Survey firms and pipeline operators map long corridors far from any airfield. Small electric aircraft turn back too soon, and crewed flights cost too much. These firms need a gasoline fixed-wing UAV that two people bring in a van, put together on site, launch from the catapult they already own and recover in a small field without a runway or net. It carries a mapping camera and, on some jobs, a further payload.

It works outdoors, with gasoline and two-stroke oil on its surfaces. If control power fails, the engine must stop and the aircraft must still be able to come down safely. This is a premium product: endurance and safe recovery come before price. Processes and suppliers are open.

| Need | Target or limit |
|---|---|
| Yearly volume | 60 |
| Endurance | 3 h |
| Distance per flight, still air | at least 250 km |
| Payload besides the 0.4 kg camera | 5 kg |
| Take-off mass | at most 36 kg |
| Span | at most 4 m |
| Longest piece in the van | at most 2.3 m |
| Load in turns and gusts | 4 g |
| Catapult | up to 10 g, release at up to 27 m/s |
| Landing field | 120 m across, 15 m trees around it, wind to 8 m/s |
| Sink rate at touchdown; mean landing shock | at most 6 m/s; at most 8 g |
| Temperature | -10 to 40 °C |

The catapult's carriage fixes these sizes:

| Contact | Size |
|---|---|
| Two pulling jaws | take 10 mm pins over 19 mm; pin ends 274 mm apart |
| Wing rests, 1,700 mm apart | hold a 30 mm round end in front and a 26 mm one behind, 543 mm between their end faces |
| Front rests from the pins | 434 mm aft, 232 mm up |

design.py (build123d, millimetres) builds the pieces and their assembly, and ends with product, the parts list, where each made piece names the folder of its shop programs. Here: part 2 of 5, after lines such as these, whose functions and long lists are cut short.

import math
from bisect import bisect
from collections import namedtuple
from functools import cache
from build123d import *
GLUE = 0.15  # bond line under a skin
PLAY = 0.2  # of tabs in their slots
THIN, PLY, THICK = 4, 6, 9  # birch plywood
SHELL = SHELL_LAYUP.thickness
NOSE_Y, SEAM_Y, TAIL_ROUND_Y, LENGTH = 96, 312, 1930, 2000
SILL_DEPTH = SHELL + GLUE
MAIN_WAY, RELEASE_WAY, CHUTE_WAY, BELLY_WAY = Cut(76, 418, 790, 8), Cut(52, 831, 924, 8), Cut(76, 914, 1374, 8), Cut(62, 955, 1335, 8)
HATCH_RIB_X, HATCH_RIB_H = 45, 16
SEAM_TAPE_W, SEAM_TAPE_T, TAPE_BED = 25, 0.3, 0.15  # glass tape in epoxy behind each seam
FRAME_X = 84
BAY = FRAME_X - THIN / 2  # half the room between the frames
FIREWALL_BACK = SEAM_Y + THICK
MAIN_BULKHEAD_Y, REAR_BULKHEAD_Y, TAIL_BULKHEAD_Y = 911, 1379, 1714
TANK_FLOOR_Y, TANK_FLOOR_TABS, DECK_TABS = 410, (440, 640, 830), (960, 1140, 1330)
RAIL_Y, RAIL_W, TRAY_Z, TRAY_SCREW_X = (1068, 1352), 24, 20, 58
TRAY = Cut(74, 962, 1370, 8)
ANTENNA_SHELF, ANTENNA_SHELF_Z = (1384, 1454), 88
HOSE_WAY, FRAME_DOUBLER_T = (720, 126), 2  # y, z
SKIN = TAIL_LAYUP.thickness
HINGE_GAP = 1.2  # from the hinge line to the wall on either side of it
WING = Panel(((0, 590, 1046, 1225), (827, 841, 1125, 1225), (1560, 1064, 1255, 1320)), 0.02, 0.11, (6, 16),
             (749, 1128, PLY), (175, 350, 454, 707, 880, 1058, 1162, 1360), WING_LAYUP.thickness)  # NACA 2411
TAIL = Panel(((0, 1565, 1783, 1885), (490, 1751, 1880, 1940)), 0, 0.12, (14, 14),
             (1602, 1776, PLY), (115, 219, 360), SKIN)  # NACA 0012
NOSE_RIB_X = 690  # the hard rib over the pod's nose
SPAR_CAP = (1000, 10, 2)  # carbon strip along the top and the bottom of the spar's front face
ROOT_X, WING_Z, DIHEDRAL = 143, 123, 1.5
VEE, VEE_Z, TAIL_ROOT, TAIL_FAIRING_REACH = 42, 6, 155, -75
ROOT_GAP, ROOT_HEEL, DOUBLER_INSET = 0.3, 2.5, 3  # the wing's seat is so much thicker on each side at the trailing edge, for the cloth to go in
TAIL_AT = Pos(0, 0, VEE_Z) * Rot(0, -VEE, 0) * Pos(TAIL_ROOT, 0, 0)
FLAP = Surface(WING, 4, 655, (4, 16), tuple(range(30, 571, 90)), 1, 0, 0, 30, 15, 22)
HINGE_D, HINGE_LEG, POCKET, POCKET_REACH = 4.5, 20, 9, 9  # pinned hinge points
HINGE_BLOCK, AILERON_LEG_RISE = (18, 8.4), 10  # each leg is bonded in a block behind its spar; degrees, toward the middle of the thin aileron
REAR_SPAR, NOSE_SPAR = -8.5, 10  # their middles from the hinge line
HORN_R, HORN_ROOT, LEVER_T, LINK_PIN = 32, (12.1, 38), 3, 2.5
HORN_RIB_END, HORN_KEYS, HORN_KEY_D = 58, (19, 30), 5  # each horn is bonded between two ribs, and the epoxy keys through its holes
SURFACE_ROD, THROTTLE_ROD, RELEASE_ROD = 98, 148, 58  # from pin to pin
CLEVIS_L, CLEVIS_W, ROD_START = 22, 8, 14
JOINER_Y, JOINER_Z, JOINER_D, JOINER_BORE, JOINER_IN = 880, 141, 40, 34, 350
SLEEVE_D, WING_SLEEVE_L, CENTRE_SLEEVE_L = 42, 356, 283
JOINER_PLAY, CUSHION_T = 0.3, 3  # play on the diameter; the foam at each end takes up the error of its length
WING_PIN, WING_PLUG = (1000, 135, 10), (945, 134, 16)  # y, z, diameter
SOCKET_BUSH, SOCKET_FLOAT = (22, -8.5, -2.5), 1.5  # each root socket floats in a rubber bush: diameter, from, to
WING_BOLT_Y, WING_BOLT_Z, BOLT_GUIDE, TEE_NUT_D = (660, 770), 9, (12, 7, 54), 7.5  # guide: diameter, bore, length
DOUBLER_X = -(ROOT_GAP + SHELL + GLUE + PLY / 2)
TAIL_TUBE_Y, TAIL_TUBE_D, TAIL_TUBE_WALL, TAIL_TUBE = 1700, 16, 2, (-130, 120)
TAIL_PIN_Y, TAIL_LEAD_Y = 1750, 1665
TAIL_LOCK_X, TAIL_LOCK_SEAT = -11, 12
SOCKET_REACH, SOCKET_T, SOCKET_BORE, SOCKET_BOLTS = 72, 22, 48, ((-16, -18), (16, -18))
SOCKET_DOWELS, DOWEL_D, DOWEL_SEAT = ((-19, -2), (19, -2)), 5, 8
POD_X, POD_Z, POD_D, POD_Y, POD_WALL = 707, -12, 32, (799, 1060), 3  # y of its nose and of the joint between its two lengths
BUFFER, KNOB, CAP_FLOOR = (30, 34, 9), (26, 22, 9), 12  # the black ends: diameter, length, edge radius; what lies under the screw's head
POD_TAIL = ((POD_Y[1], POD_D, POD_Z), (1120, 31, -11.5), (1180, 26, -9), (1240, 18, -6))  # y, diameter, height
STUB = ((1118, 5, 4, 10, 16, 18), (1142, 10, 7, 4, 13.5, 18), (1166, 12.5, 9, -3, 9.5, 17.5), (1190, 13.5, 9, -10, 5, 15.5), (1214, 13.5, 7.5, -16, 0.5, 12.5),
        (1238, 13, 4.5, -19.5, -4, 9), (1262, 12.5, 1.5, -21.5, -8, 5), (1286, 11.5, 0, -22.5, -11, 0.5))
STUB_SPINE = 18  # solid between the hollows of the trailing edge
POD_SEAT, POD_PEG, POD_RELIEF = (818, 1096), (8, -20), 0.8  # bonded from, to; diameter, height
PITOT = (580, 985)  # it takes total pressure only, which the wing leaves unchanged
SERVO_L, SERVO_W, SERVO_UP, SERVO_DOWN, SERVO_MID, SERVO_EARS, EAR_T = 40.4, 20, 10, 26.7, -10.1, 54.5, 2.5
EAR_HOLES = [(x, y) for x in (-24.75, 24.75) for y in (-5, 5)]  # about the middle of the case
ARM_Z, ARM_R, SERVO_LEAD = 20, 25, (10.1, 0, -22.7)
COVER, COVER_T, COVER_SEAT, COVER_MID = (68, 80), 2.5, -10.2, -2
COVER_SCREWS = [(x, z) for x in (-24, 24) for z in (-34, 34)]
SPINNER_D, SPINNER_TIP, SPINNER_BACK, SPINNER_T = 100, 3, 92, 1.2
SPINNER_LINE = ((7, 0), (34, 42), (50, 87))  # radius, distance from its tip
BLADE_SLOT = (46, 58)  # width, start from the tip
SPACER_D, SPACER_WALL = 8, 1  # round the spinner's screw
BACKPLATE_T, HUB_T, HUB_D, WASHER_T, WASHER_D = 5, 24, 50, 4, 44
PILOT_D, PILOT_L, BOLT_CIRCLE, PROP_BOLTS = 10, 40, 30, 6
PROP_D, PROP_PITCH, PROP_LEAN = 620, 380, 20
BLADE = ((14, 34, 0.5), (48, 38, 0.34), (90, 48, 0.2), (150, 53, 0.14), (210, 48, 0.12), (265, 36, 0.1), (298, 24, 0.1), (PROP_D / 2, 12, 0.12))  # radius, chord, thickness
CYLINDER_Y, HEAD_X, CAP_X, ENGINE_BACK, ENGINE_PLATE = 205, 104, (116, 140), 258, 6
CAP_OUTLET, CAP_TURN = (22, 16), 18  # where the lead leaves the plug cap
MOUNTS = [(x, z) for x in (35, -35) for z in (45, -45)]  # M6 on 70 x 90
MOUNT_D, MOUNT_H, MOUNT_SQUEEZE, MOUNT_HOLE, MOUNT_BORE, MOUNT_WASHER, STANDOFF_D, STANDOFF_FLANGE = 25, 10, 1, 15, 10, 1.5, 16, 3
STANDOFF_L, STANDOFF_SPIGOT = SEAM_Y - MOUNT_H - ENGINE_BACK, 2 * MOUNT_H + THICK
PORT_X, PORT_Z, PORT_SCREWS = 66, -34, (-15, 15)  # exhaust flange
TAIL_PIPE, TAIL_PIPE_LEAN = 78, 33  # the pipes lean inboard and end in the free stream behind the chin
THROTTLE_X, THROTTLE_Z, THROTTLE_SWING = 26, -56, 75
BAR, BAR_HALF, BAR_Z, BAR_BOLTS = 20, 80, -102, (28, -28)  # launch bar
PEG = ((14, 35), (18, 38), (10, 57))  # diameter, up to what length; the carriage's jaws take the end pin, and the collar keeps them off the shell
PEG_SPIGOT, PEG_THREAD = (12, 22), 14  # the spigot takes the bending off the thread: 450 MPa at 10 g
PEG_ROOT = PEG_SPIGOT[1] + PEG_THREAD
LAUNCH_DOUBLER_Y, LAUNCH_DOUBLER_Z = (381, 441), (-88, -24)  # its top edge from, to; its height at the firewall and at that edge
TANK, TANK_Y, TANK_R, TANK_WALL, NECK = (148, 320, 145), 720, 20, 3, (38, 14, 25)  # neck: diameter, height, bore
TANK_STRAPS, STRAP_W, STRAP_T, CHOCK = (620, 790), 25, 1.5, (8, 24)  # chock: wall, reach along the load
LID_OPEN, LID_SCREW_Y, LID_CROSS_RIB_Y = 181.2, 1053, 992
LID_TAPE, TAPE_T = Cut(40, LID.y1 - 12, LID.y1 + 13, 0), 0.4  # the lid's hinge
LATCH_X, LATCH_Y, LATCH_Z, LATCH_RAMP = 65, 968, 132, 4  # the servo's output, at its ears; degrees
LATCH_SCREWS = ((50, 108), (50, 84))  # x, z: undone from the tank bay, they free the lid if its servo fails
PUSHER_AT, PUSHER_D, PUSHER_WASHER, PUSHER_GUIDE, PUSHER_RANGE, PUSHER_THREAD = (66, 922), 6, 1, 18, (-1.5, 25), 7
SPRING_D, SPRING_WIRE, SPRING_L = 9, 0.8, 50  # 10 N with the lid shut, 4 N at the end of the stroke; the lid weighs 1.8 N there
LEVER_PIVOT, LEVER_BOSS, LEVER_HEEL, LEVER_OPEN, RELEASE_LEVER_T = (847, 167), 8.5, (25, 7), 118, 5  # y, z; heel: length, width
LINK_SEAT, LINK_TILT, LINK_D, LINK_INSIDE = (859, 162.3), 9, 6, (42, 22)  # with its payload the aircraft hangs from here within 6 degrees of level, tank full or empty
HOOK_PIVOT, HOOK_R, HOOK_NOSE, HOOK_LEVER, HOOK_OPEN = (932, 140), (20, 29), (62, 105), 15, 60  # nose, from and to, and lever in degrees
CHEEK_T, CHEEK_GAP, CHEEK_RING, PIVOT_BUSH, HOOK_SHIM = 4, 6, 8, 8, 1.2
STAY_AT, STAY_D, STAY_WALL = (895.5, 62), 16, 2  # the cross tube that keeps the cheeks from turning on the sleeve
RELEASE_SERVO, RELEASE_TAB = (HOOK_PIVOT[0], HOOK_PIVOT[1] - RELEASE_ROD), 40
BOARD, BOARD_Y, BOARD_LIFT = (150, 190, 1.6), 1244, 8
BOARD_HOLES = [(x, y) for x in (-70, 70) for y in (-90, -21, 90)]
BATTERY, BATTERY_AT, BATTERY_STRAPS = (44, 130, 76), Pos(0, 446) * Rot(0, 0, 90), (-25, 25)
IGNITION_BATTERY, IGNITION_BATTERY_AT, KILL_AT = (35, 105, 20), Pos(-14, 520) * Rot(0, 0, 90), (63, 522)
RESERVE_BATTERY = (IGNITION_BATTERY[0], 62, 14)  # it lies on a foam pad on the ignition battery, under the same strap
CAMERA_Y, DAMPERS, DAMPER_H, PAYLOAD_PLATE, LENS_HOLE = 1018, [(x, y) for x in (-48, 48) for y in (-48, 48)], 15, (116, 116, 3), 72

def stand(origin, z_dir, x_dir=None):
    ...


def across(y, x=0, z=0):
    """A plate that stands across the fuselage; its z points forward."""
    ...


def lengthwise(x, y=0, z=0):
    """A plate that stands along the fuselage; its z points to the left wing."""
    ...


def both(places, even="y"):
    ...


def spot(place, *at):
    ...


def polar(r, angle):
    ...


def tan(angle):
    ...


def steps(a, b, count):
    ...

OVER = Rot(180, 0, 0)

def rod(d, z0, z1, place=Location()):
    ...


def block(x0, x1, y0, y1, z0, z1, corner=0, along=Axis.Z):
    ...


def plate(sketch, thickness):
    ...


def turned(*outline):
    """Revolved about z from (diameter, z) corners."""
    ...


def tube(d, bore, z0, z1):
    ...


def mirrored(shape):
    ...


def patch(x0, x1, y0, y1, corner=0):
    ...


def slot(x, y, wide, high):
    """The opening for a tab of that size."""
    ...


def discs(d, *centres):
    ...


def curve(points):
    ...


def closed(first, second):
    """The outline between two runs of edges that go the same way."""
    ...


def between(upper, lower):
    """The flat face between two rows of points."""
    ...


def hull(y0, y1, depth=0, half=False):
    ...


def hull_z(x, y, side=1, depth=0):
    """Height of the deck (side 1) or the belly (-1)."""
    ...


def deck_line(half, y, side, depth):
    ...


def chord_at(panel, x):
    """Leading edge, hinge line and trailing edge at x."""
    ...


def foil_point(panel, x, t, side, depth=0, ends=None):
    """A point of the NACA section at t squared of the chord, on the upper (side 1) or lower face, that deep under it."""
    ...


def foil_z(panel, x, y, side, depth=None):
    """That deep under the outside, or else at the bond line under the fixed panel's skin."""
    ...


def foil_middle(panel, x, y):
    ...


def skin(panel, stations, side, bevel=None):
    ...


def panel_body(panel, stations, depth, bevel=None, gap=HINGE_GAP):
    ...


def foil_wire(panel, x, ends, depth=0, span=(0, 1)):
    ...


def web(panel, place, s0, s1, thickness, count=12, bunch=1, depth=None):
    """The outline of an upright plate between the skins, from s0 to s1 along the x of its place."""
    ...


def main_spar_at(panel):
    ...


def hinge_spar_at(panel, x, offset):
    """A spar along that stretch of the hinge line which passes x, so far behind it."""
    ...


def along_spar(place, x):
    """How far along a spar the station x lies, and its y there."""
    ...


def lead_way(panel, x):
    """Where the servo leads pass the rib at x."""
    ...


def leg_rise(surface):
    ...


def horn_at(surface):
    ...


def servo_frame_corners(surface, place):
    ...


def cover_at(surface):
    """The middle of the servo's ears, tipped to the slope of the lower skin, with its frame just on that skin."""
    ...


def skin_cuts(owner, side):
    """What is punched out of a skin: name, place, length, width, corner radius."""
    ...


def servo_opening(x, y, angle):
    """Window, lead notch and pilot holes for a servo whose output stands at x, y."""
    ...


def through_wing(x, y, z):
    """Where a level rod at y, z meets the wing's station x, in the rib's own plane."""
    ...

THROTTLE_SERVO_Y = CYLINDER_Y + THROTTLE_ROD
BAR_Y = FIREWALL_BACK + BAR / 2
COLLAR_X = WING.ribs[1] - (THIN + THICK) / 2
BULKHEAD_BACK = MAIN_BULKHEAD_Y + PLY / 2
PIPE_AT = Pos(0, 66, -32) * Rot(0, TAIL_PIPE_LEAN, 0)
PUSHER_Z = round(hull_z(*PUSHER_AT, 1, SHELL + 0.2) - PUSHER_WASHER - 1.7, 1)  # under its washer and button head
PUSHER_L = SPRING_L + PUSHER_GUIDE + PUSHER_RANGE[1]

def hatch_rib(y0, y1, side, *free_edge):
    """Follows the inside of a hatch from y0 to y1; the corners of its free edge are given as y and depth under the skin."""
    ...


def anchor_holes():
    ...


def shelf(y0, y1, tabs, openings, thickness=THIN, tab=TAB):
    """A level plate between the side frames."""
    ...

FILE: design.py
def strap_slots(width, stations, place=Location()):
    return [place * patch(s * (width / 2 - 1.5), s * (width / 2 + 2.5), y - STRAP_W / 2 - 1, y + STRAP_W / 2 + 1, 1) for s in (1, -1) for y in stations]


def make_tank_floor():
    windows = [patch(-45, 45, y0, y1, 12) for y0, y1 in ((645, 725), (815, 885))]
    slots = strap_slots(TANK[0], TANK_STRAPS) + strap_slots(BATTERY[0], BATTERY_STRAPS, BATTERY_AT) + strap_slots(IGNITION_BATTERY[0], [0], IGNITION_BATTERY_AT)
    lead_ways = discs(14, *((s * (KILL_AT[0] + 5), KILL_AT[1] - 33) for s in (1, -1)))
    return shelf(TANK_FLOOR_Y, MAIN_BULKHEAD_Y - (PLY + PLAY) / 2, TANK_FLOOR_TABS, windows + slots + lead_ways)


def make_avionics_deck():
    holes = discs(3.4, *((x, BOARD_Y + y) for x, y in BOARD_HOLES)) + discs(6.6, *((x, CAMERA_Y + y) for x, y in DAMPERS))
    lead_ways = [patch(-50, 50, 924, 950, 8), patch(-22, 22, 1340, 1370, 8), *(patch(s * (BAY - 12), s * (BAY + 1), 1086, 1118) for s in (1, -1))]
    air_way = [patch(-58, 58, BOARD_Y - 80, BOARD_Y + 80, 12)]  # under the power board
    return shelf(MAIN_BULKHEAD_Y + (PLY + PLAY) / 2, REAR_BULKHEAD_Y - (PLY + PLAY) / 2, DECK_TABS, holes + lead_ways + air_way)


def make_tray_rail():
    return shelf(-RAIL_W / 2, RAIL_W / 2, [0], discs(2.2, (TRAY_SCREW_X, 0), (-TRAY_SCREW_X, 0)), PLY, RAIL_W - 8)


def make_antenna_shelf():
    return shelf(*ANTENNA_SHELF, [sum(ANTENNA_SHELF) / 2], discs(12, (0, sum(ANTENNA_SHELF) / 2)))


TRAY_SCREWS = [(x, y) for y in RAIL_Y for x in (TRAY_SCREW_X, -TRAY_SCREW_X)]


def make_parachute_tray():
    with BuildSketch() as sketch:
        add(patch(-TRAY.half, TRAY.half, TRAY.y0, TRAY.y1, TRAY.corner))
        add(discs(3.2, *TRAY_SCREWS) + discs(22, (0, TRAY.y0 + 50)), mode=Mode.SUBTRACT)
    return plate(sketch.sketch, THIN)


def make_throttle_bracket():
    with BuildSketch() as sketch:
        add([patch(FIREWALL_BACK, THROTTLE_SERVO_Y + 46, THROTTLE_Z - 21, THROTTLE_Z + 21), patch(SEAM_Y, FIREWALL_BACK, THROTTLE_Z - 12, THROTTLE_Z + 12)])
        add(servo_opening(THROTTLE_SERVO_Y, THROTTLE_Z, 180), mode=Mode.SUBTRACT)
    return plate(sketch.sketch, PLY)


def make_launch_bar():
    with BuildPart() as part:
        Box(2 * BAR_HALF, BAR, BAR)
        add([rod(6.6, -BAR, BAR, across(0, x)) for x in BAR_BOLTS], mode=Mode.SUBTRACT)
        for end in both(lengthwise(BAR_HALF)):
            add([rod(PEG_SPIGOT[0], -PEG_SPIGOT[1] - 1, 0, end), rod(8, -PEG_ROOT - 2, 0, end), rod(6.8, -PEG_ROOT - 6, 0, end)], mode=Mode.SUBTRACT)
    return part.part


def make_launch_doubler():
    """Round the peg's shank, on the side frame's outer face: the catapult pulls on the frame, and not on the firewall's glue."""
    (knee, back), (nose, top) = LAUNCH_DOUBLER_Y, LAUNCH_DOUBLER_Z
    with BuildSketch() as sketch:
        Polygon(*((y, hull_z(FRAME_X + THIN / 2 + FRAME_DOUBLER_T, y, -1, SILL_DEPTH)) for y in (FIREWALL_BACK, back)),
                (back, top), (knee, top), (FIREWALL_BACK, nose), align=None)
        add(discs(PEG[0][0] + PLAY, (BAR_Y, BAR_Z)), mode=Mode.SUBTRACT)
    return plate(sketch.sketch, FRAME_DOUBLER_T)


def make_launch_peg():
    (shank, a), (collar, b), (pin, c) = PEG
    spigot, seat = PEG_SPIGOT[0] - 0.05, PEG_SPIGOT[1]
    with BuildPart() as part:
        add(turned((0, -PEG_ROOT), (6, -PEG_ROOT), (8, 1 - PEG_ROOT), (8, -seat - 3), (6.2, -seat - 3), (6.2, -seat), (spigot - 1, -seat), (spigot, 0.5 - seat),
                   (spigot, 0), (shank, 0), (shank, a), (collar, a), (collar, b), (pin, b), (pin, c - 1), (pin - 2, c), (0, c)))
        add(rod(3, -10, 10, across(0, 0, a - 5)), mode=Mode.SUBTRACT)  # for a tommy bar
    return part.part


# ======== Wing and tail

def punched(body, cuts):
    with BuildPart() as part:
        add(body)
        add([place * block(-long / 2, long / 2, -wide / 2, wide / 2, -60, 60, r) for _, place, long, wide, r in cuts], mode=Mode.SUBTRACT)
    return part.part


@cache
def panel_skin(panel, side):
    return punched(skin(panel, [r[0] for r in panel.rows], side), skin_cuts(panel, side))


@cache
def surface_skin(surface, side):
    return punched(skin(surface.panel, (surface.x0, surface.x1), side, surface.bevel), skin_cuts(surface, side))


def make_left_wing_lower_skin():
    with BuildPart() as part:
        add(panel_skin(WING, -1))
        add(rod(6.5, -40, 0, Pos(*PITOT)), mode=Mode.SUBTRACT)
    return part.part


def rib_tab(panel, place, x):
    """Height and middle of the tab by which the rib at x enters a spar."""
    y = along_spar(place, x)[1]
    return round((foil_z(panel, x, y, 1) - foil_z(panel, x, y, -1)) / 3.5), foil_middle(panel, x, y)


def spar(panel, place, x0, x1, thickness, hinges=(), ribs=(), count=12, tenon=False, rise=0, depth=None):
    way = Plane(place).x_dir
    skew = thickness * way.Y / way.X
    with BuildSketch() as sketch:
        add(web(panel, place, along_spar(place, x0)[0] + skew / 2, along_spar(place, x1)[0] - skew / 2, thickness, count, depth=depth))
        if tenon:  # into the root rib
            high, z = rib_tab(panel, place, 0)
            add(patch(skew / 2 + PLAY, 2 * x0, z - high / 2, z + high / 2))
        for x in (x for x in ribs if x0 < x < x1):
            high, z = rib_tab(panel, place, x)
            add(slot(along_spar(place, x)[0], z, THIN / way.X + skew, high), mode=Mode.SUBTRACT)
        for x in hinges:
            along = Plane(place).to_local_coords(Vector(x, chord_at(panel, x)[1], 0)).X
            add(discs(round(HINGE_D + PLAY + thickness * tan(rise), 1), (along, NOSE_SPAR * tan(rise))), mode=Mode.SUBTRACT)
    return plate(sketch.sketch, thickness)


def main_spar(panel):
    return spar(panel, main_spar_at(panel), PLY, panel.rows[-1][0] - THIN, panel.spar[2], (), panel.ribs + (NOSE_RIB_X,) * (panel is WING), 36, True)


def make_spar_cap():
    with BuildPart() as part:
        Box(*SPAR_CAP, align=(Align.MIN, Align.CENTER, Align.CENTER))
    return part.part


def spar_cap_at(side):
    place = main_spar_at(WING) * Pos(0, 0, (PLY + SPAR_CAP[2]) / 2)
    start, end = (p + Vector(0, 0, foil_z(WING, p.X, p.Y, side) - side * (SPAR_CAP[1] / 2 + 1.5)) for p in (spot(place, s, 0, 0) for s in (8, 8 + SPAR_CAP[0])))
    return stand(start, Plane(place).z_dir, end - start)


def spar_face(x, thickness, side, more=0):
    """Where a rib of that thickness meets the back (side 1) or the front of the wing's spar."""
    way = Plane(main_spar_at(WING)).x_dir
    return along_spar(main_spar_at(WING), x)[1] + side * (PLY + 2 * more + thickness * way.Y) / way.X / 2


def nose_tape(panel):
    """Bonded into the lower skin's leading edge by half its width; the upper skin closes on the other half."""
    def line(x, depth):
        lead, _, trail = chord_at(panel, x)
        reach = math.sqrt(SEAM_TAPE_W / 3 / (trail - lead))
        return [curve([foil_point(panel, x, abs(t), math.copysign(1, t), depth) for t in steps(-reach, reach, 12)])]

    stations = PLY + 1, *(row[0] for row in panel.rows[1:-1]), panel.rows[-1][0] - THIN - 1
    with BuildPart() as part:
        add(Solid.make_loft([closed(*(line(x, SKIN + TAPE_BED + d) for d in (0, SEAM_TAPE_T))) for x in stations], True))
    return part.part


def make_nose_rib():
    x = NOSE_RIB_X
    back = spar_face(x, THIN, -1, SPAR_CAP[2])
    high, z = rib_tab(WING, main_spar_at(WING), x)
    with BuildSketch() as sketch:
        add([web(WING, lengthwise(x), chord_at(WING, x)[0] + 10, back, THIN, 12, 1.6), patch(back - 1, spar_face(x, -THIN, 1), z - high / 2, z + high / 2)])
        add(discs(round(1.8 * high), (back - 2 * high, z - 1)), mode=Mode.SUBTRACT)
    return plate(sketch.sketch, THIN)


def make_sleeve_collar():
    """Hands the force at the joiner's end to the spar."""
    with BuildSketch() as sketch:
        add(web(WING, lengthwise(COLLAR_X), spar_face(COLLAR_X, THICK, 1), JOINER_Y + 40, THICK, 6))
        add(joint_holes(WING, COLLAR_X), mode=Mode.SUBTRACT)
    return plate(sketch.sketch, THICK)


def rear_spar(surface):
    panel = surface.panel
    k = bisect([r[0] for r in panel.rows], surface.x0)
    x0, x1 = max(panel.rows[k - 1][0] + 1, PLY), min(panel.rows[k][0], panel.rows[-1][0] - THIN)
    return spar(panel, hinge_spar_at(panel, surface.x0, REAR_SPAR), x0, x1, THIN, surface.hinges, panel.ribs)


def nose_spar(surface):
    return spar(surface.panel, hinge_spar_at(surface.panel, surface.x0, NOSE_SPAR), surface.x0 + THIN, surface.x1 - THIN, THIN, surface.hinges, rise=leg_rise(surface), depth=SKIN + GLUE)


def joint_holes(panel, x):
    """Where sleeve, tube and pin pass the rib at x."""
    if panel is TAIL:
        return discs(TAIL_TUBE_D + PLAY, (TAIL_TUBE_Y, 0)) * (x < TAIL_TUBE[1])
    return (discs(SLEEVE_D + 0.3, through_wing(x, JOINER_Y, JOINER_Z)) * (x < WING_SLEEVE_L)
            + discs(WING_PIN[2] + 0.3, through_wing(x, *WING_PIN[:2])) * (x <= WING.ribs[0]))


def rib(panel, number):
    x = panel.ribs[number - 1]
    ends, tabs = [], []
    for place, thickness, side in ((main_spar_at(panel), panel.spar[2], 1), (hinge_spar_at(panel, x, REAR_SPAR), THIN, -1)):
        way, y = Plane(place).x_dir, along_spar(place, x)[1]
        high, z = rib_tab(panel, place, x)
        ends.append(y + side * (thickness + THIN * way.Y) / way.X / 2)
        tabs.append(patch(y - side * thickness / 2, ends[-1] + side, z - high / 2, z + high / 2))
    with BuildSketch() as sketch:
        add([web(panel, lengthwise(x), *ends, THIN), *tabs])
        add(joint_holes(panel, x) + discs(12, lead_way(panel, x)), mode=Mode.SUBTRACT)
        first = max(lead_way(panel, x)[0], TAIL_TUBE_Y * (panel is TAIL)) + 36
        for y in range(round(first), round(ends[1] - 24), 42):  # lightening holes
            if panel is TAIL or x > WING.ribs[0]:
                add(discs(round((foil_z(panel, x, y, 1) - foil_z(panel, x, y, -1)) / 2), (y, foil_middle(panel, x, y) + 1)), mode=Mode.SUBTRACT)
    return plate(sketch.sketch, THIN)


def end_rib(panel, x, thickness, holes):
    lead, hinge, _ = chord_at(panel, x)
    with BuildSketch() as sketch:
        add(web(panel, lengthwise(x), lead + 6, hinge - 7, thickness, 20, 1.6))
        add(holes, mode=Mode.SUBTRACT)
    return plate(sketch.sketch, thickness)


def wing_root_holes(x, plug, bolt):
    return joint_holes(WING, x) + discs(plug + 0.3, through_wing(x, *WING_PLUG[:2])) + discs(bolt, *((y, WING_BOLT_Z) for y in WING_BOLT_Y))


def root_mortise(panel):
    place = main_spar_at(panel)
    way, (high, z) = Plane(place).x_dir, rib_tab(panel, place, 0)
    return [slot(along_spar(place, PLY / 2)[1], z, (panel.spar[2] + PLY * way.Y) / way.X, high)]


def make_wing_root_rib():
    return end_rib(WING, PLY / 2, PLY, wing_root_holes(PLY / 2, WING_PLUG[2], TEE_NUT_D + 0.1) + root_mortise(WING))


def make_root_doubler():
    """Backs the wing's seat."""
    stations = steps(WING.rows[0][1] + 30, WING.rows[0][2], 16)
    with BuildSketch() as sketch:
        add(between(*([(y, foil_z(WING, 0, y, side, DOUBLER_INSET)) for y in stations] for side in (1, -1))))
        add(wing_root_holes(DOUBLER_X, SOCKET_BUSH[0], 6.6), mode=Mode.SUBTRACT)
        add([patch(y0, y1, WING_BOLT_Z - 14, WING_BOLT_Z + 16, 14) for y0, y1 in ((682, 750), (790, 838))], mode=Mode.SUBTRACT)
    return plate(sketch.sketch, PLY)


def make_tail_root_rib():
    return end_rib(TAIL, PLY / 2, PLY, joint_holes(TAIL, 0) + discs(6 + PLAY, (TAIL_PIN_Y, 0)) + discs(WING_PLUG[2] + 0.3, (TAIL_LEAD_Y, 0)) + root_mortise(TAIL))


def tip_pegs(panel):
    """Their diameter, and where they enter the last rib."""
    x, lead, _, trail = panel.rows[-1]
    return 12 if panel is WING else 8, [(y, foil_middle(panel, x, y)) for y in (round(lead + share * (trail - lead)) for share in (0.14, 0.56))]


def tip_rib(panel):
    peg, centres = tip_pegs(panel)
    return end_rib(panel, panel.rows[-1][0] - THIN / 2, THIN, discs(peg + PLAY, *centres))


def tip(panel, rows):
    x, lead, _, trail = panel.rows[-1]
    x += GLUE
    peg, centres = tip_pegs(panel)
    with BuildPart() as part:
        add(Solid.make_loft([foil_wire(panel._replace(thickness=panel.thickness * share), x + out, (lead + a, trail - b)) for out, a, b, share in rows]))
        room = Solid.make_loft([foil_wire(panel._replace(thickness=panel.thickness * share), x + out - 1, (lead + a, trail - b), SHELL, (0.16, 0.93)) for out, a, b, share in rows[:3]], True)
        add(room.cut(*(block(x - 2, x + THIN, y - peg / 2 - 1, y + peg / 2 + 1, -30, 30) for y, _ in centres)), mode=Mode.SUBTRACT)  # a bridge under each peg
        add([rod(peg, -THIN, 1, lengthwise(x, y, z)) for y, z in centres])
    return part.part


def surface_rib_x(surface):
    return surface.x0 + THIN / 2, surface.x1 - THIN / 2


def surface_rib(surface, end):
    x = surface_rib_x(surface)[end]
    _, hinge, trail = chord_at(surface.panel, x)
    with BuildSketch() as sketch:
        add(web(surface.panel, lengthwise(x), hinge + 8.5, trail - 16, THIN, 6, depth=SKIN + GLUE))
    return plate(sketch.sketch, THIN)


def horn(surface):
    place, pin = horn_at(surface), polar(HORN_R, surface.lean - 90)
    top, low = ([(s, foil_z(surface.panel, p.X, p.Y, side, depth)) for s in HORN_ROOT for p in [spot(place, s, 0, 0)]] for side, depth in ((1, SKIN + GLUE), (-1, -1)))
    with BuildSketch() as sketch:
        Polygon(top[1], top[0], low[0], tuple(Vector(pin) + Vector(polar(4, 140)))[:2], tuple(Vector(pin) + Vector(polar(4, -55)))[:2], low[1], align=None)
        with Locations(pin):
            Circle(4.2)
            Circle(LINK_PIN / 2 + 0.05, mode=Mode.SUBTRACT)
        add(discs(HORN_KEY_D, *((s, foil_middle(surface.panel, *tuple(spot(place, s, 0, 0))[:2])) for s in HORN_KEYS)), mode=Mode.SUBTRACT)
    return plate(sketch.sketch, LEVER_T)


def horn_rib(surface):
    with BuildSketch() as sketch:
        add(web(surface.panel, horn_at(surface), HORN_ROOT[0], HORN_RIB_END, 0, 4, depth=SKIN + GLUE))
    return plate(sketch.sketch, THIN)


def hinge_block_blank():
    with BuildSketch() as sketch:
        Rectangle(*HINGE_BLOCK)
    return plate(sketch.sketch, THICK)


def hinge_block_hole(rise):
    return Rot(-rise, 0, 0)


def hinge_block(rise):
    blank = hinge_block_blank()
    with BuildPart() as part:
        add(blank)
        add(rod(HINGE_D + PLAY, -THICK, THICK, hinge_block_hole(rise)), mode=Mode.SUBTRACT)
    return part.part


def servo_frame(surface):
    with BuildSketch() as sketch:
        Polygon(*servo_frame_corners(surface, cover_at(surface)), align=None)
        with Locations((0, COVER_MID)):
            RectangleRounded(SERVO_EARS + 5, 56, 2, mode=Mode.SUBTRACT)
            with Locations(*COVER_SCREWS):
                Circle(1.7, mode=Mode.SUBTRACT)
    return plate(sketch.sketch, THIN)


def make_servo_cover():
    with BuildPart() as part:
        with BuildSketch(Plane.XZ.offset(-COVER_SEAT)):
            with Locations((0, COVER_MID)):
                RectangleRounded(*COVER, 5)
                with Locations(*COVER_SCREWS):
                    Circle(1.7, mode=Mode.SUBTRACT)
            with Locations((0, ARM_Z)):
                SlotOverall(60, 5, mode=Mode.SUBTRACT)
        extrude(amount=COVER_T)
        post = block(SERVO_L / 2 + 0.3, SERVO_EARS / 2 + 1.5, COVER_SEAT, SERVO_W / 2, -9, 0)
        add([post, post.mirror(Plane.YZ)])
        add([rod(2.3, -10, 1, Pos(x, y)) for x, y in EAR_HOLES], mode=Mode.SUBTRACT)
    return part.part


POD_ENDS = [across(POD_Y[0], POD_X, POD_Z), across(STUB[-1][0], POD_X, STUB[-1][4]) * OVER]


def seated(body, room):
    """A length of the launcher pod, hollowed; it lies on the wing's lower skin, clear of that skin's rounded edges."""
    stations = POD_X - 30, POD_X + 30
    with BuildPart() as part:
        add(body)
        add(room, mode=Mode.SUBTRACT)
        add(panel_body(WING, stations, -POD_RELIEF).cut(block(POD_X - 40, POD_X + 40, *POD_SEAT, -60, 60)), mode=Mode.SUBTRACT)
        add(panel_body(WING, stations, -GLUE), mode=Mode.SUBTRACT)
    return part.part.solids().sort_by(SortBy.VOLUME)[-1]


def make_left_front_pod():
    end, length = POD_ENDS[0], POD_Y[1] - POD_Y[0] - GLUE
    body = seated(rod(POD_D, -length, 0, end), [rod(POD_D - 2 * POD_WALL, 4 - length, -14, end), rod(5, -16, 1, end)])
    with BuildPart() as part:
        add(body)
        add(rod(POD_PEG[0] + PLAY, 0, 6, across(POD_Y[1], POD_X, POD_PEG[1])), mode=Mode.SUBTRACT)
    return part.part


def pod_tail(wall=0):
    return Solid.make_loft([across(y + wall, POD_X, z) * Rot(0, 0, 90) * Wire.make_circle(d / 2 - wall) for y, d, z in POD_TAIL])


def pod_stub():
    def section(y, half, fillets, bottom, widest, top):
        rim = [polar(1, a) for a in range(-90, 270, 10)]
        points = [Vector(POD_X + c * (half + fillets * c ** 10), y, widest + s * (top - widest if s > 0 else widest - bottom)) for c, s in rim]
        return Wire(Edge.make_spline(points, periodic=True, parameters=list(range(len(points) + 1))))

    return Solid.make_loft([section(*row) for row in STUB])


@cache
def make_left_rear_pod():
    """The fixed trailing edge between flap and aileron, with the stub on top and the pod's tail below."""
    x0, x1 = FLAP.x1 + 4, WING.rows[1][0]
    tail = seated(pod_tail(), pod_tail(POD_WALL))
    with BuildPart() as part:
        add(panel_body(WING, (x0, x1), 0, tuple(-b for b in WING.bevel), POD_RELIEF - HINGE_GAP))
        for x in (x0 + 5, x1 - 5):  # the land that is bonded to the wing's rear wall
            with BuildSketch(lengthwise(x, chord_at(WING, x)[1] - HINGE_GAP + GLUE)):
                Polygon(*((-z * tan(WING.bevel[0]), z) for z in (10, 3)), (4, 3), (4, 10), align=None)
        loft()
        add(pod_stub())
        add([tail, rod(POD_PEG[0], -1, 5, across(POD_Y[1], POD_X, POD_PEG[1]))])
        for a, b in ((x0 + 2, POD_X - STUB_SPINE / 2), (POD_X + STUB_SPINE / 2, x1 - 2)):
            add(Solid.make_loft([foil_wire(WING, x, None, SHELL, (0.8, 0.975)) for x in (a, b)], True), mode=Mode.SUBTRACT)
        add(rod(5, -12, 1, POD_ENDS[1]), mode=Mode.SUBTRACT)
    return part.part


def pod_cap(d, length, edge):
    with BuildPart() as part:
        Cylinder(d / 2, length, align=(Align.CENTER, Align.CENTER, Align.MIN))
        fillet(part.edges().sort_by(Axis.Z)[-1], edge)
        with Locations((0, 0, length)):
            CounterBoreHole(2.25, 4, length - CAP_FLOOR)
    return part.part


def make_pod_buffer():
    return pod_cap(*BUFFER)


def make_pod_knob():
    return pod_cap(*KNOB)


def make_left_tail_fairing():
    ends = TAIL.rows[0][1], TAIL.rows[0][3]
    flared = ends[0] - 30, ends[1] + 4
    tube_at, lead_at, lock_at = lengthwise(0, TAIL_TUBE_Y), lengthwise(0, TAIL_LEAD_Y), Pos(TAIL_LOCK_X, TAIL_TUBE_Y)
    with BuildPart() as part:
        add(Solid.make_loft([foil_wire(TAIL, TAIL_FAIRING_REACH, flared), foil_wire(TAIL, -ROOT_GAP, ends)], True))
        room = Solid.make_loft([foil_wire(TAIL, x, e, 2, (0.16, 0.95)) for x, e in ((TAIL_FAIRING_REACH - 1, flared), (-2.5, ends))], True)
        add(room.cut(block(-20, 0, TAIL_TUBE_Y - 12, TAIL_TUBE_Y + 12, -30, 30), block(-80, 0, TAIL_TUBE_Y - 3, TAIL_TUBE_Y + 3, -30, 30),
                     rod(12, -18, 0, lengthwise(0, TAIL_PIN_Y)), rod(SOCKET_BUSH[0] + 4, SOCKET_BUSH[1], 0, lead_at)), mode=Mode.SUBTRACT)
        add(TAIL_AT.inverse() * hull(SEAM_Y, LENGTH, -0.1, True), mode=Mode.SUBTRACT)
        add([rod(TAIL_TUBE_D + 0.3, -80, 1, tube_at), rod(6.3, -20, 1, lengthwise(0, TAIL_PIN_Y)), rod(SOCKET_BUSH[0] + 0.3, SOCKET_BUSH[1] - 1, 1, lead_at),
             rod(4.5, -10, 30, lock_at), rod(9, TAIL_LOCK_SEAT, 30, lock_at)], mode=Mode.SUBTRACT)
    return part.part


def make_tail_tube():
    with BuildPart() as part:
        add(tube(TAIL_TUBE_D, TAIL_TUBE_D - 2 * TAIL_TUBE_WALL, *TAIL_TUBE))
        add(rod(4, -10, 10, across(0, 0, TAIL_LOCK_X)), mode=Mode.SUBTRACT)
    return part.part


SOCKET_MOUTHS = [stand((*polar(SOCKET_REACH, a), 0), (*polar(1, a), 0)) for a in (VEE, 180 - VEE)]


def tail_socket_outline():
    with BuildSketch() as sketch:
        add([Rot(0, 0, a) * patch(0, SOCKET_REACH, -SOCKET_T / 2, SOCKET_T / 2) for a in (VEE, 180 - VEE)] + [patch(-25, 25, -26, 10)])
        fillet([v for v in sketch.vertices() if v.Y < 25], 7)
    return sketch.sketch


def make_tail_socket():
    with BuildPart() as part:
        extrude(tail_socket_outline(), SOCKET_T / 2, both=True)
        with Locations(*SOCKET_BOLTS):
            Hole(3.3)
        with Locations(*SOCKET_MOUTHS):
            CounterSinkHole(TAIL_TUBE_D / 2 + 0.1, TAIL_TUBE_D / 2 + 1, SOCKET_BORE, 90)
        with Locations(*(Pos(*at, -SOCKET_T / 2) * OVER for at in SOCKET_DOWELS)):
            Hole(DOWEL_D / 2, DOWEL_SEAT + 4)
    return part.part


def make_centre_sleeve():
    return tube(SLEEVE_D, JOINER_D, -CENTRE_SLEEVE_L / 2, CENTRE_SLEEVE_L / 2)


def make_wing_sleeve():
    return tube(SLEEVE_D, JOINER_D, 0, WING_SLEEVE_L)


def make_sleeve_plug():
    """Flush with the end of the wing's sleeve; it keeps the joiner in the middle."""
    with BuildSketch() as sketch:
        Circle((JOINER_D - PLAY) / 2)
        Circle(4, mode=Mode.SUBTRACT)
    return plate(sketch.sketch, PLY)


def make_joiner_cushion():
    with BuildSketch() as sketch:
        Circle(JOINER_D / 2 - 1)
        Circle(4, mode=Mode.SUBTRACT)
    return plate(sketch.sketch, CUSHION_T)


def make_wing_joiner():
    d, half = JOINER_D - JOINER_PLAY, ROOT_X + JOINER_IN - CUSHION_T
    return turned((JOINER_BORE, -half), (d - 3, -half), (d, 4 - half), (d, half - 4), (d - 3, half), (JOINER_BORE, half))


def pin(d, z0, z1):
    return turned((0, z0), (d - 1, z0), (d, z0 + 0.5), (d, z1 - 0.5), (d - 1, z1), (0, z1))


def make_wing_pin():
    return pin(WING_PIN[2], -20, 180)


def make_tail_pin():
    return pin(6, 0, 30)


def make_socket_dowel():
    return pin(DOWEL_D, 0, PLY + DOWEL_SEAT)


def make_wing_screw_guide():
    return tube(*BOLT_GUIDE[:2], 0, BOLT_GUIDE[2])


def make_wing_tee_nut():
    """The screw draws its four prongs into the root rib; they are left out"""
    return turned((6, -5.5), (TEE_NUT_D, -5.5), (TEE_NUT_D, 0), (19, 0), (19, 1.5), (6, 1.5))


def make_hinge_fork():
    with BuildPart() as part:
        add([rod(HINGE_D, -HINGE_LEG, -2, lengthwise(0)), rod(5.5, -3, 3)])
        add(block(-3, 4, -4, 4, -1.1, 1.1), mode=Mode.SUBTRACT)
        add(rod(1.5, -3, 3))
    return part.part


def make_hinge_blade():
    with BuildPart() as part:
        add([rod(HINGE_D, 3.5, HINGE_LEG, lengthwise(0)), rod(5, -1, 1), block(0, 4, -1.8, 1.8, -1, 1)])
        Hole(0.8)
    return part.part


# ======== Servos and pushrods

def make_servo_case():
    with BuildPart() as part:
        add(Pos(SERVO_MID, 0) * block(-SERVO_L / 2, SERVO_L / 2, -SERVO_W / 2, SERVO_W / 2, -SERVO_DOWN, SERVO_UP, 1))
        with BuildSketch():
            with Locations((SERVO_MID, 0)):
                RectangleRounded(SERVO_EARS, SERVO_W - 1, 1.5)
                with Locations(*EAR_HOLES):
                    Circle(1.7, mode=Mode.SUBTRACT)  # the eyelets in its 4.4 holes
        extrude(amount=EAR_T)
        add(rod(13, SERVO_UP, SERVO_UP + 1.6))
        add(rod(6, SERVO_UP - 6, SERVO_UP + 2), mode=Mode.SUBTRACT)
    return part.part


def lever(z):
    """An arm along x with an eye for a clevis."""
    with BuildPart() as part:
        with BuildSketch(Plane.XY.offset(z)):
            with Locations((ARM_R / 2, 0)):
                SlotCenterToCenter(ARM_R, 7)
            with Locations((ARM_R, 0)):
                Circle(LINK_PIN / 2 + 0.05, mode=Mode.SUBTRACT)
        extrude(amount=LEVER_T / 2, both=True)
    return part.part

def make_servo_output():
    """The 25-tooth output shaft with its aluminium arm."""
    with BuildPart() as part:
        add([rod(5.9, SERVO_UP - 5.9, ARM_Z), rod(10, SERVO_UP + 1.8, ARM_Z + LEVER_T / 2), lever(ARM_Z), rod(5.5, ARM_Z, ARM_Z + 3)])
    return part.part


def make_clevis():
    with BuildPart() as part:
        add([block(-3, 13, -3, 3, -CLEVIS_W / 2, CLEVIS_W / 2, 2), rod(5.5, 12, CLEVIS_L, lengthwise(0))])
        add([block(-4, 10, -4, 4, -LEVER_T / 2 - 0.15, LEVER_T / 2 + 0.15), rod(3, 12, CLEVIS_L, lengthwise(0)), rod(LINK_PIN + 0.1, -5, 5)], mode=Mode.SUBTRACT)
    return part.part


def make_surface_pushrod():
    return pin(3, 2 * ROD_START - SURFACE_ROD, 0)


def make_throttle_pushrod():
    return pin(3, 2 * ROD_START - THROTTLE_ROD, 0)


def make_release_pushrod():
    return pin(3, 2 * ROD_START - RELEASE_ROD, 0)


# ======== Engine and propeller

def make_engine():
    """Opposed twin two-stroke, 45 bore and 35 stroke, with its carburettor underneath."""
    bore = lengthwise(0, CYLINDER_Y)
    with BuildPart() as cylinder:
        add(rod(52, 28, HEAD_X - 10, bore))
        add([bore * block(-35, 35, -32, 32, x, x + 2, 12) for x in range(44, HEAD_X - 12, 6)])  # barrel fins
        add([bore * block(-27, 27, z - 1, z + 1, HEAD_X - 17, HEAD_X) for z in range(-24, 25, 8)])  # head fins
        add([rod(20, HEAD_X - 12, HEAD_X, bore), block(PORT_X - 13, PORT_X + 13, CYLINDER_Y - 22, CYLINDER_Y + 22, PORT_Z, -15)])
        add([rod(10, HEAD_X - 12, HEAD_X, bore), *(rod(d, PORT_Z, PORT_Z + 13, Pos(PORT_X, CYLINDER_Y + y)) for y, d in zip((*PORT_SCREWS, 0), (5, 5, 18)))], mode=Mode.SUBTRACT)
    with BuildPart() as part:
        add(across(0) * OVER * turned((0, 124), (40, 124), (46, 160), (64, 172), (64, 240), (52, ENGINE_BACK - 2), (0, ENGINE_BACK - 2)))
        add([block(-34, 34, CYLINDER_Y - 30, CYLINDER_Y + 30, -33, 33, 6, Axis.Y), cylinder.part, cylinder.part.mirror(Plane.YZ)])
        add(block(-44, 44, ENGINE_BACK - ENGINE_PLATE, ENGINE_BACK, -54, 54, 9, Axis.Y))
        add([block(-17, 17, CYLINDER_Y - 19, CYLINDER_Y + 19, -74, -30, 4), rod(28, -90, -70, Pos(0, CYLINDER_Y)),  # carburettor
             rod(4, -28, 0, across(CYLINDER_Y, -10, -66)), block(-6, 6, 126, 142, 15, 28)])  # fuel nipple, Hall sensor
        add([rod(15.1, -60, 1, across(124)), rod(22, -91, -76, Pos(0, CYLINDER_Y)), rod(5.1, -14, 20, lengthwise(0, CYLINDER_Y, THROTTLE_Z)),
             *(rod(6.6, -1, 8, across(ENGINE_BACK, x, z)) for x, z in MOUNTS)], mode=Mode.SUBTRACT)
    return part.part


def bolt_circle():
    return [polar(BOLT_CIRCLE / 2, 360 * k / PROP_BOLTS) for k in range(PROP_BOLTS)]


def make_crankshaft():
    """With the propeller hub, whose face is z = 0; z points forward."""
    with BuildPart() as part:
        add(turned((0, -91), (15, -91), (15, -31.8), (36, -31.8), (42, -16), (42, 0), (PILOT_D - 0.05, 0), (PILOT_D - 0.05, PILOT_L - 1),
                   (PILOT_D - 2, PILOT_L), (5, PILOT_L), (5, 24), (0, 24)))
        add([rod(5, -15, 0, Pos(*at)) for at in bolt_circle()], mode=Mode.SUBTRACT)
    return part.part


def make_throttle_lever():
    with BuildPart() as part:
        add([rod(5, -THROTTLE_X - 13.9, 0), rod(9, 17.2 - THROTTLE_X, LEVER_T / 2), lever(0)])
    return part.part


def make_left_silencer():
    with BuildPart() as part:
        add([block(-20, 20, -28, 80, -36, -4, 13, Axis.Y), block(-12, 12, -21, 21, -36, 0, 4), rod(16, -TAIL_PIPE, 6, PIPE_AT)])
        add([block(-19, 19, 23, 79, -35, -5, 12, Axis.Y), rod(14, -TAIL_PIPE - 1, 7, PIPE_AT), rod(18, -26, 1), block(4, 12, 0, 24, -26, -12),
             *(rod(5.5, -40, 1, Pos(0, y)) for y in PORT_SCREWS)], mode=Mode.SUBTRACT)
    return part.part


def make_right_silencer():
    return mirrored(make_left_silencer())


def make_spark_plug():
    with BuildPart() as part:
        with BuildSketch():
            RegularPolygon(7, 6, major_radius=False)
        extrude(amount=9)
        add([rod(10, -9, 0), rod(9, 9, 30)])
    return part.part


def make_plug_cap():
    long = CAP_X[1] - CAP_X[0]
    with BuildPart() as part:
        add(turned((0, 0), (17, 0), (17, 6), (15, 8), (15, long), (0, long)))
        add(rod(9, 0, CAP_OUTLET[0], lengthwise(0, 0, CAP_OUTLET[1])))
        add(rod(9, 0, 18), mode=Mode.SUBTRACT)
    return part.part


def make_plug_cap_boot():
    return turned((0, 0), (15, 0), (15, -2), (18, -2), (18, 6), (14, 9), (0, 9))


def make_engine_standoff():
    """Its spigot passes both bushes and sets how far the bolt squeezes them."""
    return turned((6.6, -STANDOFF_SPIGOT), (MOUNT_BORE - 0.6, -STANDOFF_SPIGOT), (MOUNT_BORE, 0.3 - STANDOFF_SPIGOT), (MOUNT_BORE, 0), (MOUNT_D, 0),
                  (MOUNT_D, STANDOFF_FLANGE), (STANDOFF_D, STANDOFF_FLANGE), (STANDOFF_D, STANDOFF_L), (6.6, STANDOFF_L))


def make_engine_mount():
    """At its free height."""
    free = MOUNT_H + MOUNT_SQUEEZE
    return turned((MOUNT_BORE, -4), (MOUNT_HOLE, -4), (MOUNT_HOLE, 0), (MOUNT_D, 0), (MOUNT_D - 1, free), (MOUNT_BORE, free))


def make_mount_washer():
    return tube(MOUNT_D, 6.4, 0, MOUNT_WASHER)


def make_propeller():
    """Two blades of even pitch; it turns anticlockwise seen from the front."""
    wires = []
    for radius, chord, thickness in BLADE:
        twist = min(math.degrees(math.atan2(PROP_PITCH, 2 * math.pi * radius)), radius / 2, 27)
        section = foil_wire(WING._replace(thickness=thickness, camber=0.03, skin=SKIN), 0, (-0.45 * chord, 0.55 * chord), 0, (0, 0.98))
        wires.append(Pos(radius, 0, HUB_T / 2 - 1) * Rot(180 + twist, 0, 0) * section.mirror(Plane.XY))
    blade = Solid.make_loft(wires)
    with BuildPart() as part:
        add([rod(HUB_D, 0, HUB_T), blade, Rot(0, 0, 180) * blade])
        add([rod(PILOT_D, -1, HUB_T + 1), *(rod(5.5, -1, HUB_T + 1, Pos(*at)) for at in bolt_circle())], mode=Mode.SUBTRACT)
    return part.part


def hub_plate(*outline):
    with BuildPart() as part:
        add(turned(*outline))
        with Locations(*bolt_circle()):
            Hole(2.75)
    return part.part


BACKPLATE_SEAT = (97.2, 95.8)  # the cone that centres the spinner


def make_spinner_backplate():
    return hub_plate((PILOT_D, 0), (SPINNER_D, 0), (SPINNER_D, 2), (BACKPLATE_SEAT[0], 2), (BACKPLATE_SEAT[1], BACKPLATE_T), (PILOT_D, BACKPLATE_T))


def make_propeller_washer():
    return hub_plate((PILOT_D, 0), (WASHER_D, 0), (WASHER_D, WASHER_T - 1), (WASHER_D - 2, WASHER_T), (PILOT_D, WASHER_T))


def spinner_line(depth):
    """Flat tip, rounded edge and flank, that deep under the outside; z points aft."""
    flank = Edge.make_three_point_arc(*SPINNER_LINE)
    centre, radius, nose = flank.arc_center, flank.radius, 4
    knee = Vector(centre.X + math.sqrt((radius - nose) ** 2 - (centre.Y - nose) ** 2), nose)
    out, long = (knee - centre).normalized(), SPINNER_LINE[2][1]
    start, blend = Vector(knee.X, depth), knee + out * (nose - depth)
    end = Vector(centre.X + math.sqrt((radius - depth) ** 2 - (centre.Y - long) ** 2), long)
    return [Edge.make_line((2.75, depth), start), Edge.make_tangent_arc(start, (1, 0), blend), Edge.make_tangent_arc(blend, (-out.Y, out.X), end)]


def make_spinner():
    with BuildPart() as part:
        with BuildSketch(Plane.XZ):
            add(Face(closed(spinner_line(0), spinner_line(SPINNER_T))))
        revolve(axis=Axis.Z)
        add(block(-60, 60, -BLADE_SLOT[0] / 2, BLADE_SLOT[0] / 2, BLADE_SLOT[1], 100, 3, Axis.X), mode=Mode.SUBTRACT)
    return part.part


def make_spinner_spacer():
    return tube(SPACER_D, SPACER_D - 2 * SPACER_WALL, PILOT_L, SPINNER_BACK - SPINNER_TIP - SPINNER_T)


# ======== Fuel

def tank_body(inset):
    wide, long, high = (size / 2 - inset for size in TANK)
    with BuildPart() as part:
        add(block(-wide, wide, -long, long, -high, high, TANK_R - inset, None))
        add(rod(NECK[0] - 2 * inset, 0, high + NECK[1]))
        neck = part.edges().filter_by(GeomType.CIRCLE).filter_by(lambda e: abs(e.arc_center.X) + abs(e.arc_center.Y) < 1).sort_by(Axis.Z)
        fillet(neck[-1], 6 - inset)
        fillet(part.edges().filter_by(GeomType.CIRCLE).filter_by(lambda e: (e.arc_center - Vector(0, 0, high)).length < 0.1), 2 + inset)
    return part.part


def make_fuel_tank():
    with BuildPart() as part:
        add(tank_body(0))
        add([tank_body(TANK_WALL), rod(NECK[2], 0, TANK[2])], mode=Mode.SUBTRACT)
    return part.part


NIPPLES = {"feed": across(0, -7, 7), "vent": lengthwise(0, -7, 7), "filler": lengthwise(0, 7, 7)}


def make_tank_stopper():
    """Its bung is drawn at its free size: the neck squeezes it by a ninth, and it swells again behind the wall."""
    with BuildPart() as part:
        add(turned((0, -12), (NECK[2] - 2, -12), (NECK[2] + 3, -7), (NECK[2] + 3, 0), (34, 0), (34, 12), (30, 14), (0, 14)))
        add([rod(4, 8, 26, place) for place in NIPPLES.values()])
    return part.part


def make_fuelling_valve():
    """The tank is filled and emptied only through this, from outside; it shuts when the pump's coupling is pulled."""
    with BuildPart() as part:
        add(turned((0, -24), (14, -24), (14, -6), (20, -6), (20, -SHELL - 0.1), (12, -SHELL - 0.1), (12, 9), (7, 9), (7, 2), (0, 2)))
        add(rod(4, -20, 0, across(0, 0, -19)))
    return part.part


def make_fuel_filter():
    with BuildPart() as part:
        with BuildSketch():
            RegularPolygon(8, 6, major_radius=False)
        extrude(amount=6)
        add([rod(12, -17, 0), rod(4, -26, 15)])
        Hole(1)
    return part.part


def strap(wide, high, corner):
    """Round a load that stands on y = 0, and under its floor."""
    with BuildSketch() as sketch:
        for grow, mode in ((STRAP_T, Mode.ADD), (0, Mode.SUBTRACT)):
            loop = patch(-wide / 2 - grow, wide / 2 + grow, -THIN - grow, high + grow)
            add(loop.fillet_2d(corner + grow, loop.vertices().group_by(Axis.Y)[-1]), mode=mode)
    return plate(sketch.sketch, STRAP_W)


def make_tank_strap():
    return strap(TANK[0], TANK[2], TANK_R)


def make_battery_strap():
    return strap(BATTERY[0], BATTERY[2], 4)


def make_ignition_strap():
    return strap(IGNITION_BATTERY[0], IGNITION_BATTERY[2] + CUSHION_T + RESERVE_BATTERY[2], 4)


def chock(wide, corner, thickness):
    """Stops one end of a load that is so wide; that end lies at y = 0."""
    wall, reach = CHOCK
    with BuildSketch() as sketch:
        add(patch(-wide / 2 - wall, wide / 2 + wall, -reach, wall, 3))
        add(patch(-(wide + PLAY) / 2, (wide + PLAY) / 2, -2 * reach, PLAY / 2, corner), mode=Mode.SUBTRACT)
    return plate(sketch.sketch, thickness)


TANK_FOOT = math.sqrt(TANK_R ** 2 - (TANK_R - THICK) ** 2)  # the tank's corner radius at the top of its chocks


def make_tank_chock():
    return chock(TANK[0] - 2 * (TANK_R - TANK_FOOT), TANK_FOOT, THICK)


def make_battery_chock():
    return chock(BATTERY[0], 0, PLY)


def make_ignition_chock():
    return chock(IGNITION_BATTERY[0], 0, PLY)


def grommet(hole, bore, panel):
    rim = hole + 4
    return turned((bore, -panel - 2), (hole + 1, -panel - 2), (rim, -panel - 0.8), (rim, -panel), (hole, -panel), (hole, 0), (rim, 0), (rim, 0.8), (hole + 1, 2), (bore, 2))


# ======== Recovery
# The latch lets the lid's front edge go, the pusher lifts it into the wind, and the wind throws the lid back onto the tail fairings;
# the lid carries the pilot chute out. It fills, its 80 N of drag snap the 25 N break cord, and it flies clear on its bridle to draw bag and canopy.
# The riser's link lies under a lever between two cheeks, which are threaded on the centre sleeve: the wing joiner takes the 4.3 kN of the opening.
# A seventh of the pull reaches the hook on the lever's tail, and 0.6 N m turn it off against a canopy in a wind of 8 m/s.

def make_lid_rib():
    """The latch arm rides up the ramp in its slot: the servo's end point sets how tightly the lid is drawn down."""
    nose, front, back, arm = RELEASE_WAY.y0 + 6, BULKHEAD_BACK + 4, CHUTE_WAY.y1 - 8, LATCH_Z + ARM_Z - LEVER_T / 2 - 0.1
    ends = LATCH_Y - 24, LATCH_Y + 12
    with BuildSketch() as sketch:
        add(hatch_rib(nose, back, 1, (nose, 7), (front, 12), (front + 20, 30), (LID_CROSS_RIB_Y + 10, 27), (back - 30, SHELL + HATCH_RIB_H), (back, 6)))
        Polygon(*((y, arm + (y - LATCH_Y - 3.5) * tan(LATCH_RAMP)) for y in ends), *((y, arm + LEVER_T + 1.5) for y in ends[::-1]), align=None, mode=Mode.SUBTRACT)
        add(slot(LID_CROSS_RIB_Y, arm + 20, THIN, 40), mode=Mode.SUBTRACT)
    return plate(sketch.sketch, THIN)


def make_lid_cross_rib():
    half, lap = CHUTE_WAY.half - 2, LATCH_Z + ARM_Z - LEVER_T / 2
    with BuildSketch() as sketch:
        Polygon(*((x, hull_z(x, LID_CROSS_RIB_Y + THIN / 2, 1, SHELL + 0.1)) for x in steps(half, -half, 21)),
                (-half, lap), (15 - half, lap - 6), (half - 15, lap - 6), (half, lap), align=None)
        add([slot(x, lap - 10, THIN, 20) for x in (HATCH_RIB_X, -HATCH_RIB_X)], mode=Mode.SUBTRACT)
    return plate(sketch.sketch, THIN)


def make_lid_hinge():
    with BuildPart() as part:
        add(Solid.make_loft([closed(*(deck_line(LID_TAPE.half, y, 1, -d) for d in (0.05 + TAPE_T, 0.05))) for y in (LID_TAPE.y0, LID_TAPE.y1)]))
    return part.part


def make_latch_bracket():
    """Carries the latch servo, and guides the pusher with its spring."""
    wall, front, seat = BAY - 2, BULKHEAD_BACK, PUSHER_Z - SPRING_L
    post, foot, (x, low) = Pos(*PUSHER_AT), PUSHER_Z - SPRING_L - PUSHER_GUIDE, LATCH_SCREWS[1]
    with BuildPart() as part:
        with BuildSketch(Plane.XY.offset(LATCH_Z)):
            add(patch(x - 2, wall, front, LATCH_Y + 21))
            add(servo_opening(LATCH_X, LATCH_Y, 90), mode=Mode.SUBTRACT)
        extrude(amount=-THICK)
        with BuildSketch(Plane.YZ.offset(x - 2)):  # gusset
            Polygon((front, low - 8), (front + 10, low - 8), (LATCH_Y + 21, LATCH_Z - THICK), (front, LATCH_Z - THICK), align=None)
        extrude(amount=THIN)
        add([block(x - 7, x + 7, front, front + 10, low - 8, LATCH_Z), block(x, wall, front, front + 3, foot, LATCH_Z),
             rod(SPRING_D + 5, foot, PUSHER_Z + PUSHER_RANGE[0], post)])
        add([rod(SPRING_D + 1, seat, PUSHER_Z, post), rod(PUSHER_D + 0.6, foot, seat, post), *(rod(5, -8, 0, across(front, *at)) for at in LATCH_SCREWS)], mode=Mode.SUBTRACT)
    return part.part


def make_lid_pusher():
    """A washer screwed to each end is its stop; the upper screw's head bears on the lid."""
    tapped = turned((0, 0), (3, 0), (3, -PUSHER_THREAD), (2.5, -PUSHER_THREAD), (2.5, -PUSHER_THREAD - 2.25), (0, -PUSHER_THREAD - 3))
    with BuildPart() as part:
        add(rod(PUSHER_D, -PUSHER_L, 0))
        add([tapped, Pos(0, 0, -PUSHER_L) * OVER * tapped], mode=Mode.SUBTRACT)
    return part.part


def make_lid_spring():
    return tube(SPRING_D, SPRING_D - 2 * SPRING_WIRE, 0, SPRING_L)


def make_lanyard_eye():
    with BuildPart() as part:
        with Locations(lengthwise(0, 0, 14)):
            Torus(5.5, 1.6)
        add(rod(10, 0, 10.5))
        add(rod(4, 0, 14), mode=Mode.SUBTRACT)
    return part.part


def make_release_cheek():
    """The notch's rear flank slopes, so that a pull from behind lifts the link out too."""
    (y, z), ring, boss = HOOK_PIVOT, SLEEVE_D / 2 + CHEEK_RING, STAY_D / 2 + CHEEK_T + PLAY
    wall, floor = LEVER_PIVOT[0] + LEVER_BOSS, LINK_SEAT[1] - LINK_D / 2
    with BuildSketch() as sketch:
        Polygon(tuple(Vector(LEVER_PIVOT) + Vector(polar(LEVER_BOSS, 200)))[:2], (JOINER_Y - ring + 2, JOINER_Z - 10), (STAY_AT[0] - 9, JOINER_Z - 10), (STAY_AT[0] - 9, STAY_AT[1]),
                (STAY_AT[0] + 11.5, STAY_AT[1]), (STAY_AT[0] + 11.5, z - 18), (y + 4, z - 12), (y + 12, z - 4), (y + 12, z + 17), (y + 4, z + 25),
                (JOINER_Y + 21, z + 25), (JOINER_Y, JOINER_Z + ring + 0.5), (wall, JOINER_Z + ring + 0.5), align=None)
        add(discs(2 * ring, (JOINER_Y, JOINER_Z)) + discs(2 * LEVER_BOSS, LEVER_PIVOT) + discs(2 * boss, STAY_AT))
        with BuildSketch(mode=Mode.SUBTRACT) as notch:
            Polygon((wall - 0.2, floor), (wall + 8.2, floor), (wall + 8.2 + 20 * tan(27), floor + 20), (wall - 0.2, floor + 20), align=None)
            fillet(notch.vertices().group_by(Axis.Y)[0], LINK_D / 2)
        add(anchor_holes() + discs(5.1, LEVER_PIVOT, HOOK_PIVOT), mode=Mode.SUBTRACT)
    return plate(sketch.sketch, CHEEK_T)


def make_release_lever():
    """About its pivot. When it has swung open, its heel meets the centre sleeve."""
    (long, wide), sleeve = LEVER_HEEL, Vector(JOINER_Y, JOINER_Z) - Vector(LEVER_PIVOT)
    short = math.acos((sleeve.length ** 2 + long ** 2 - ((SLEEVE_D + wide) / 2) ** 2) / (2 * sleeve.length * long))
    heel = math.degrees(math.atan2(sleeve.Y, sleeve.X) - short) - LEVER_OPEN
    seat, toe = LINK_SEAT[1] + (LINK_D + PLAY) / 2 - LEVER_PIVOT[1], 4
    end, low = HOOK_PIVOT[0] - LEVER_PIVOT[0], HOOK_PIVOT[1] + HOOK_R[0] - PLAY / 2 - toe - LEVER_PIVOT[1]
    with BuildSketch() as sketch:
        Polygon((0, seat), (16, seat), (sleeve.X, -4.3), (53, -8.5), (end - 10, low - toe), (end, low - toe), (end, low + 2.7), (end - 10, low + 2.7),
                (55, -1), (sleeve.X, 5.5), (14, LEVER_BOSS), (0, LEVER_BOSS), align=None)
        add(discs(2 * LEVER_BOSS, (0, 0)) + discs(2 * toe, (end, low)))
        fillet(sketch.vertices().sort_by_distance((LEVER_BOSS, seat))[0], LINK_D / 2)
        with Locations(polar(long / 2, heel)):
            SlotCenterToCenter(long, wide, heel)
        Circle((PIVOT_BUSH + PLAY) / 2, mode=Mode.SUBTRACT)
    return plate(sketch.sketch, RELEASE_LEVER_T)


def make_release_hook():
    """Its nose is round about the pivot, so the lever's push does not turn it and the opening shock does not reach the servo."""
    root, tip = HOOK_NOSE
    with BuildSketch() as sketch:
        Circle(HOOK_R[1])
        Circle(HOOK_R[0], mode=Mode.SUBTRACT)
        Polygon((0, 0), polar(60, HOOK_LEVER), polar(60, root), polar(60, tip), align=None, mode=Mode.INTERSECT)
        fillet(sketch.vertices().sort_by(Axis.X)[:2], 1.5)
        Polygon((0, 0), polar(ARM_R, HOOK_LEVER), polar(ARM_R, root), align=None)
        fillet(sketch.vertices().sort_by_distance(polar(HOOK_R[0], root))[0], 2)
        Circle(PIVOT_BUSH + 1)
        with Locations(polar(ARM_R / 2, HOOK_LEVER)):
            SlotCenterToCenter(ARM_R, 8.6, HOOK_LEVER)
        add(discs(PIVOT_BUSH + PLAY, (0, 0)) + discs(LINK_PIN + 0.1, polar(ARM_R, HOOK_LEVER)), mode=Mode.SUBTRACT)
    return plate(sketch.sketch, LEVER_T)


def make_release_stay():
    half = FRAME_X + THIN / 2 + FRAME_DOUBLER_T + 2
    return tube(STAY_D, STAY_D - 2 * STAY_WALL, -half, half)


def make_release_bracket():
    y, z = RELEASE_SERVO[0], RELEASE_SERVO[1] + SERVO_MID
    with BuildSketch() as sketch:
        add([patch(BULKHEAD_BACK, y + 20, z - 36, z + 36), patch(BULKHEAD_BACK - PLY, BULKHEAD_BACK, z - RELEASE_TAB / 2, z + RELEASE_TAB / 2)])
        add(servo_opening(*RELEASE_SERVO, 90), mode=Mode.SUBTRACT)
    return plate(sketch.sketch, PLY)


def make_cheek_spacer():
    """Lever and hook turn on these."""
    return tube(PIVOT_BUSH, 5.1, -CHEEK_GAP / 2, CHEEK_GAP / 2)


def make_hook_shim():
    return tube(14, PIVOT_BUSH + 0.1, -HOOK_SHIM / 2, HOOK_SHIM / 2)


def make_riser_link():
    long, wide = (size + LINK_D for size in LINK_INSIDE)
    with BuildSketch() as middle:
        SlotOverall(long, wide, 90)
    with BuildPart() as part:
        with BuildSketch(Plane.XZ):
            with Locations((wide / 2, 0)):
                Circle(LINK_D / 2)
        sweep(path=middle.wire())
    return part.part


def case(size, corner=3, along=Axis.Z):
    """A bought box that stands on z = 0."""
    with BuildPart() as part:
        add(block(-size[0] / 2, size[0] / 2, -size[1] / 2, size[1] / 2, 0, size[2], corner, along))
    return part.part
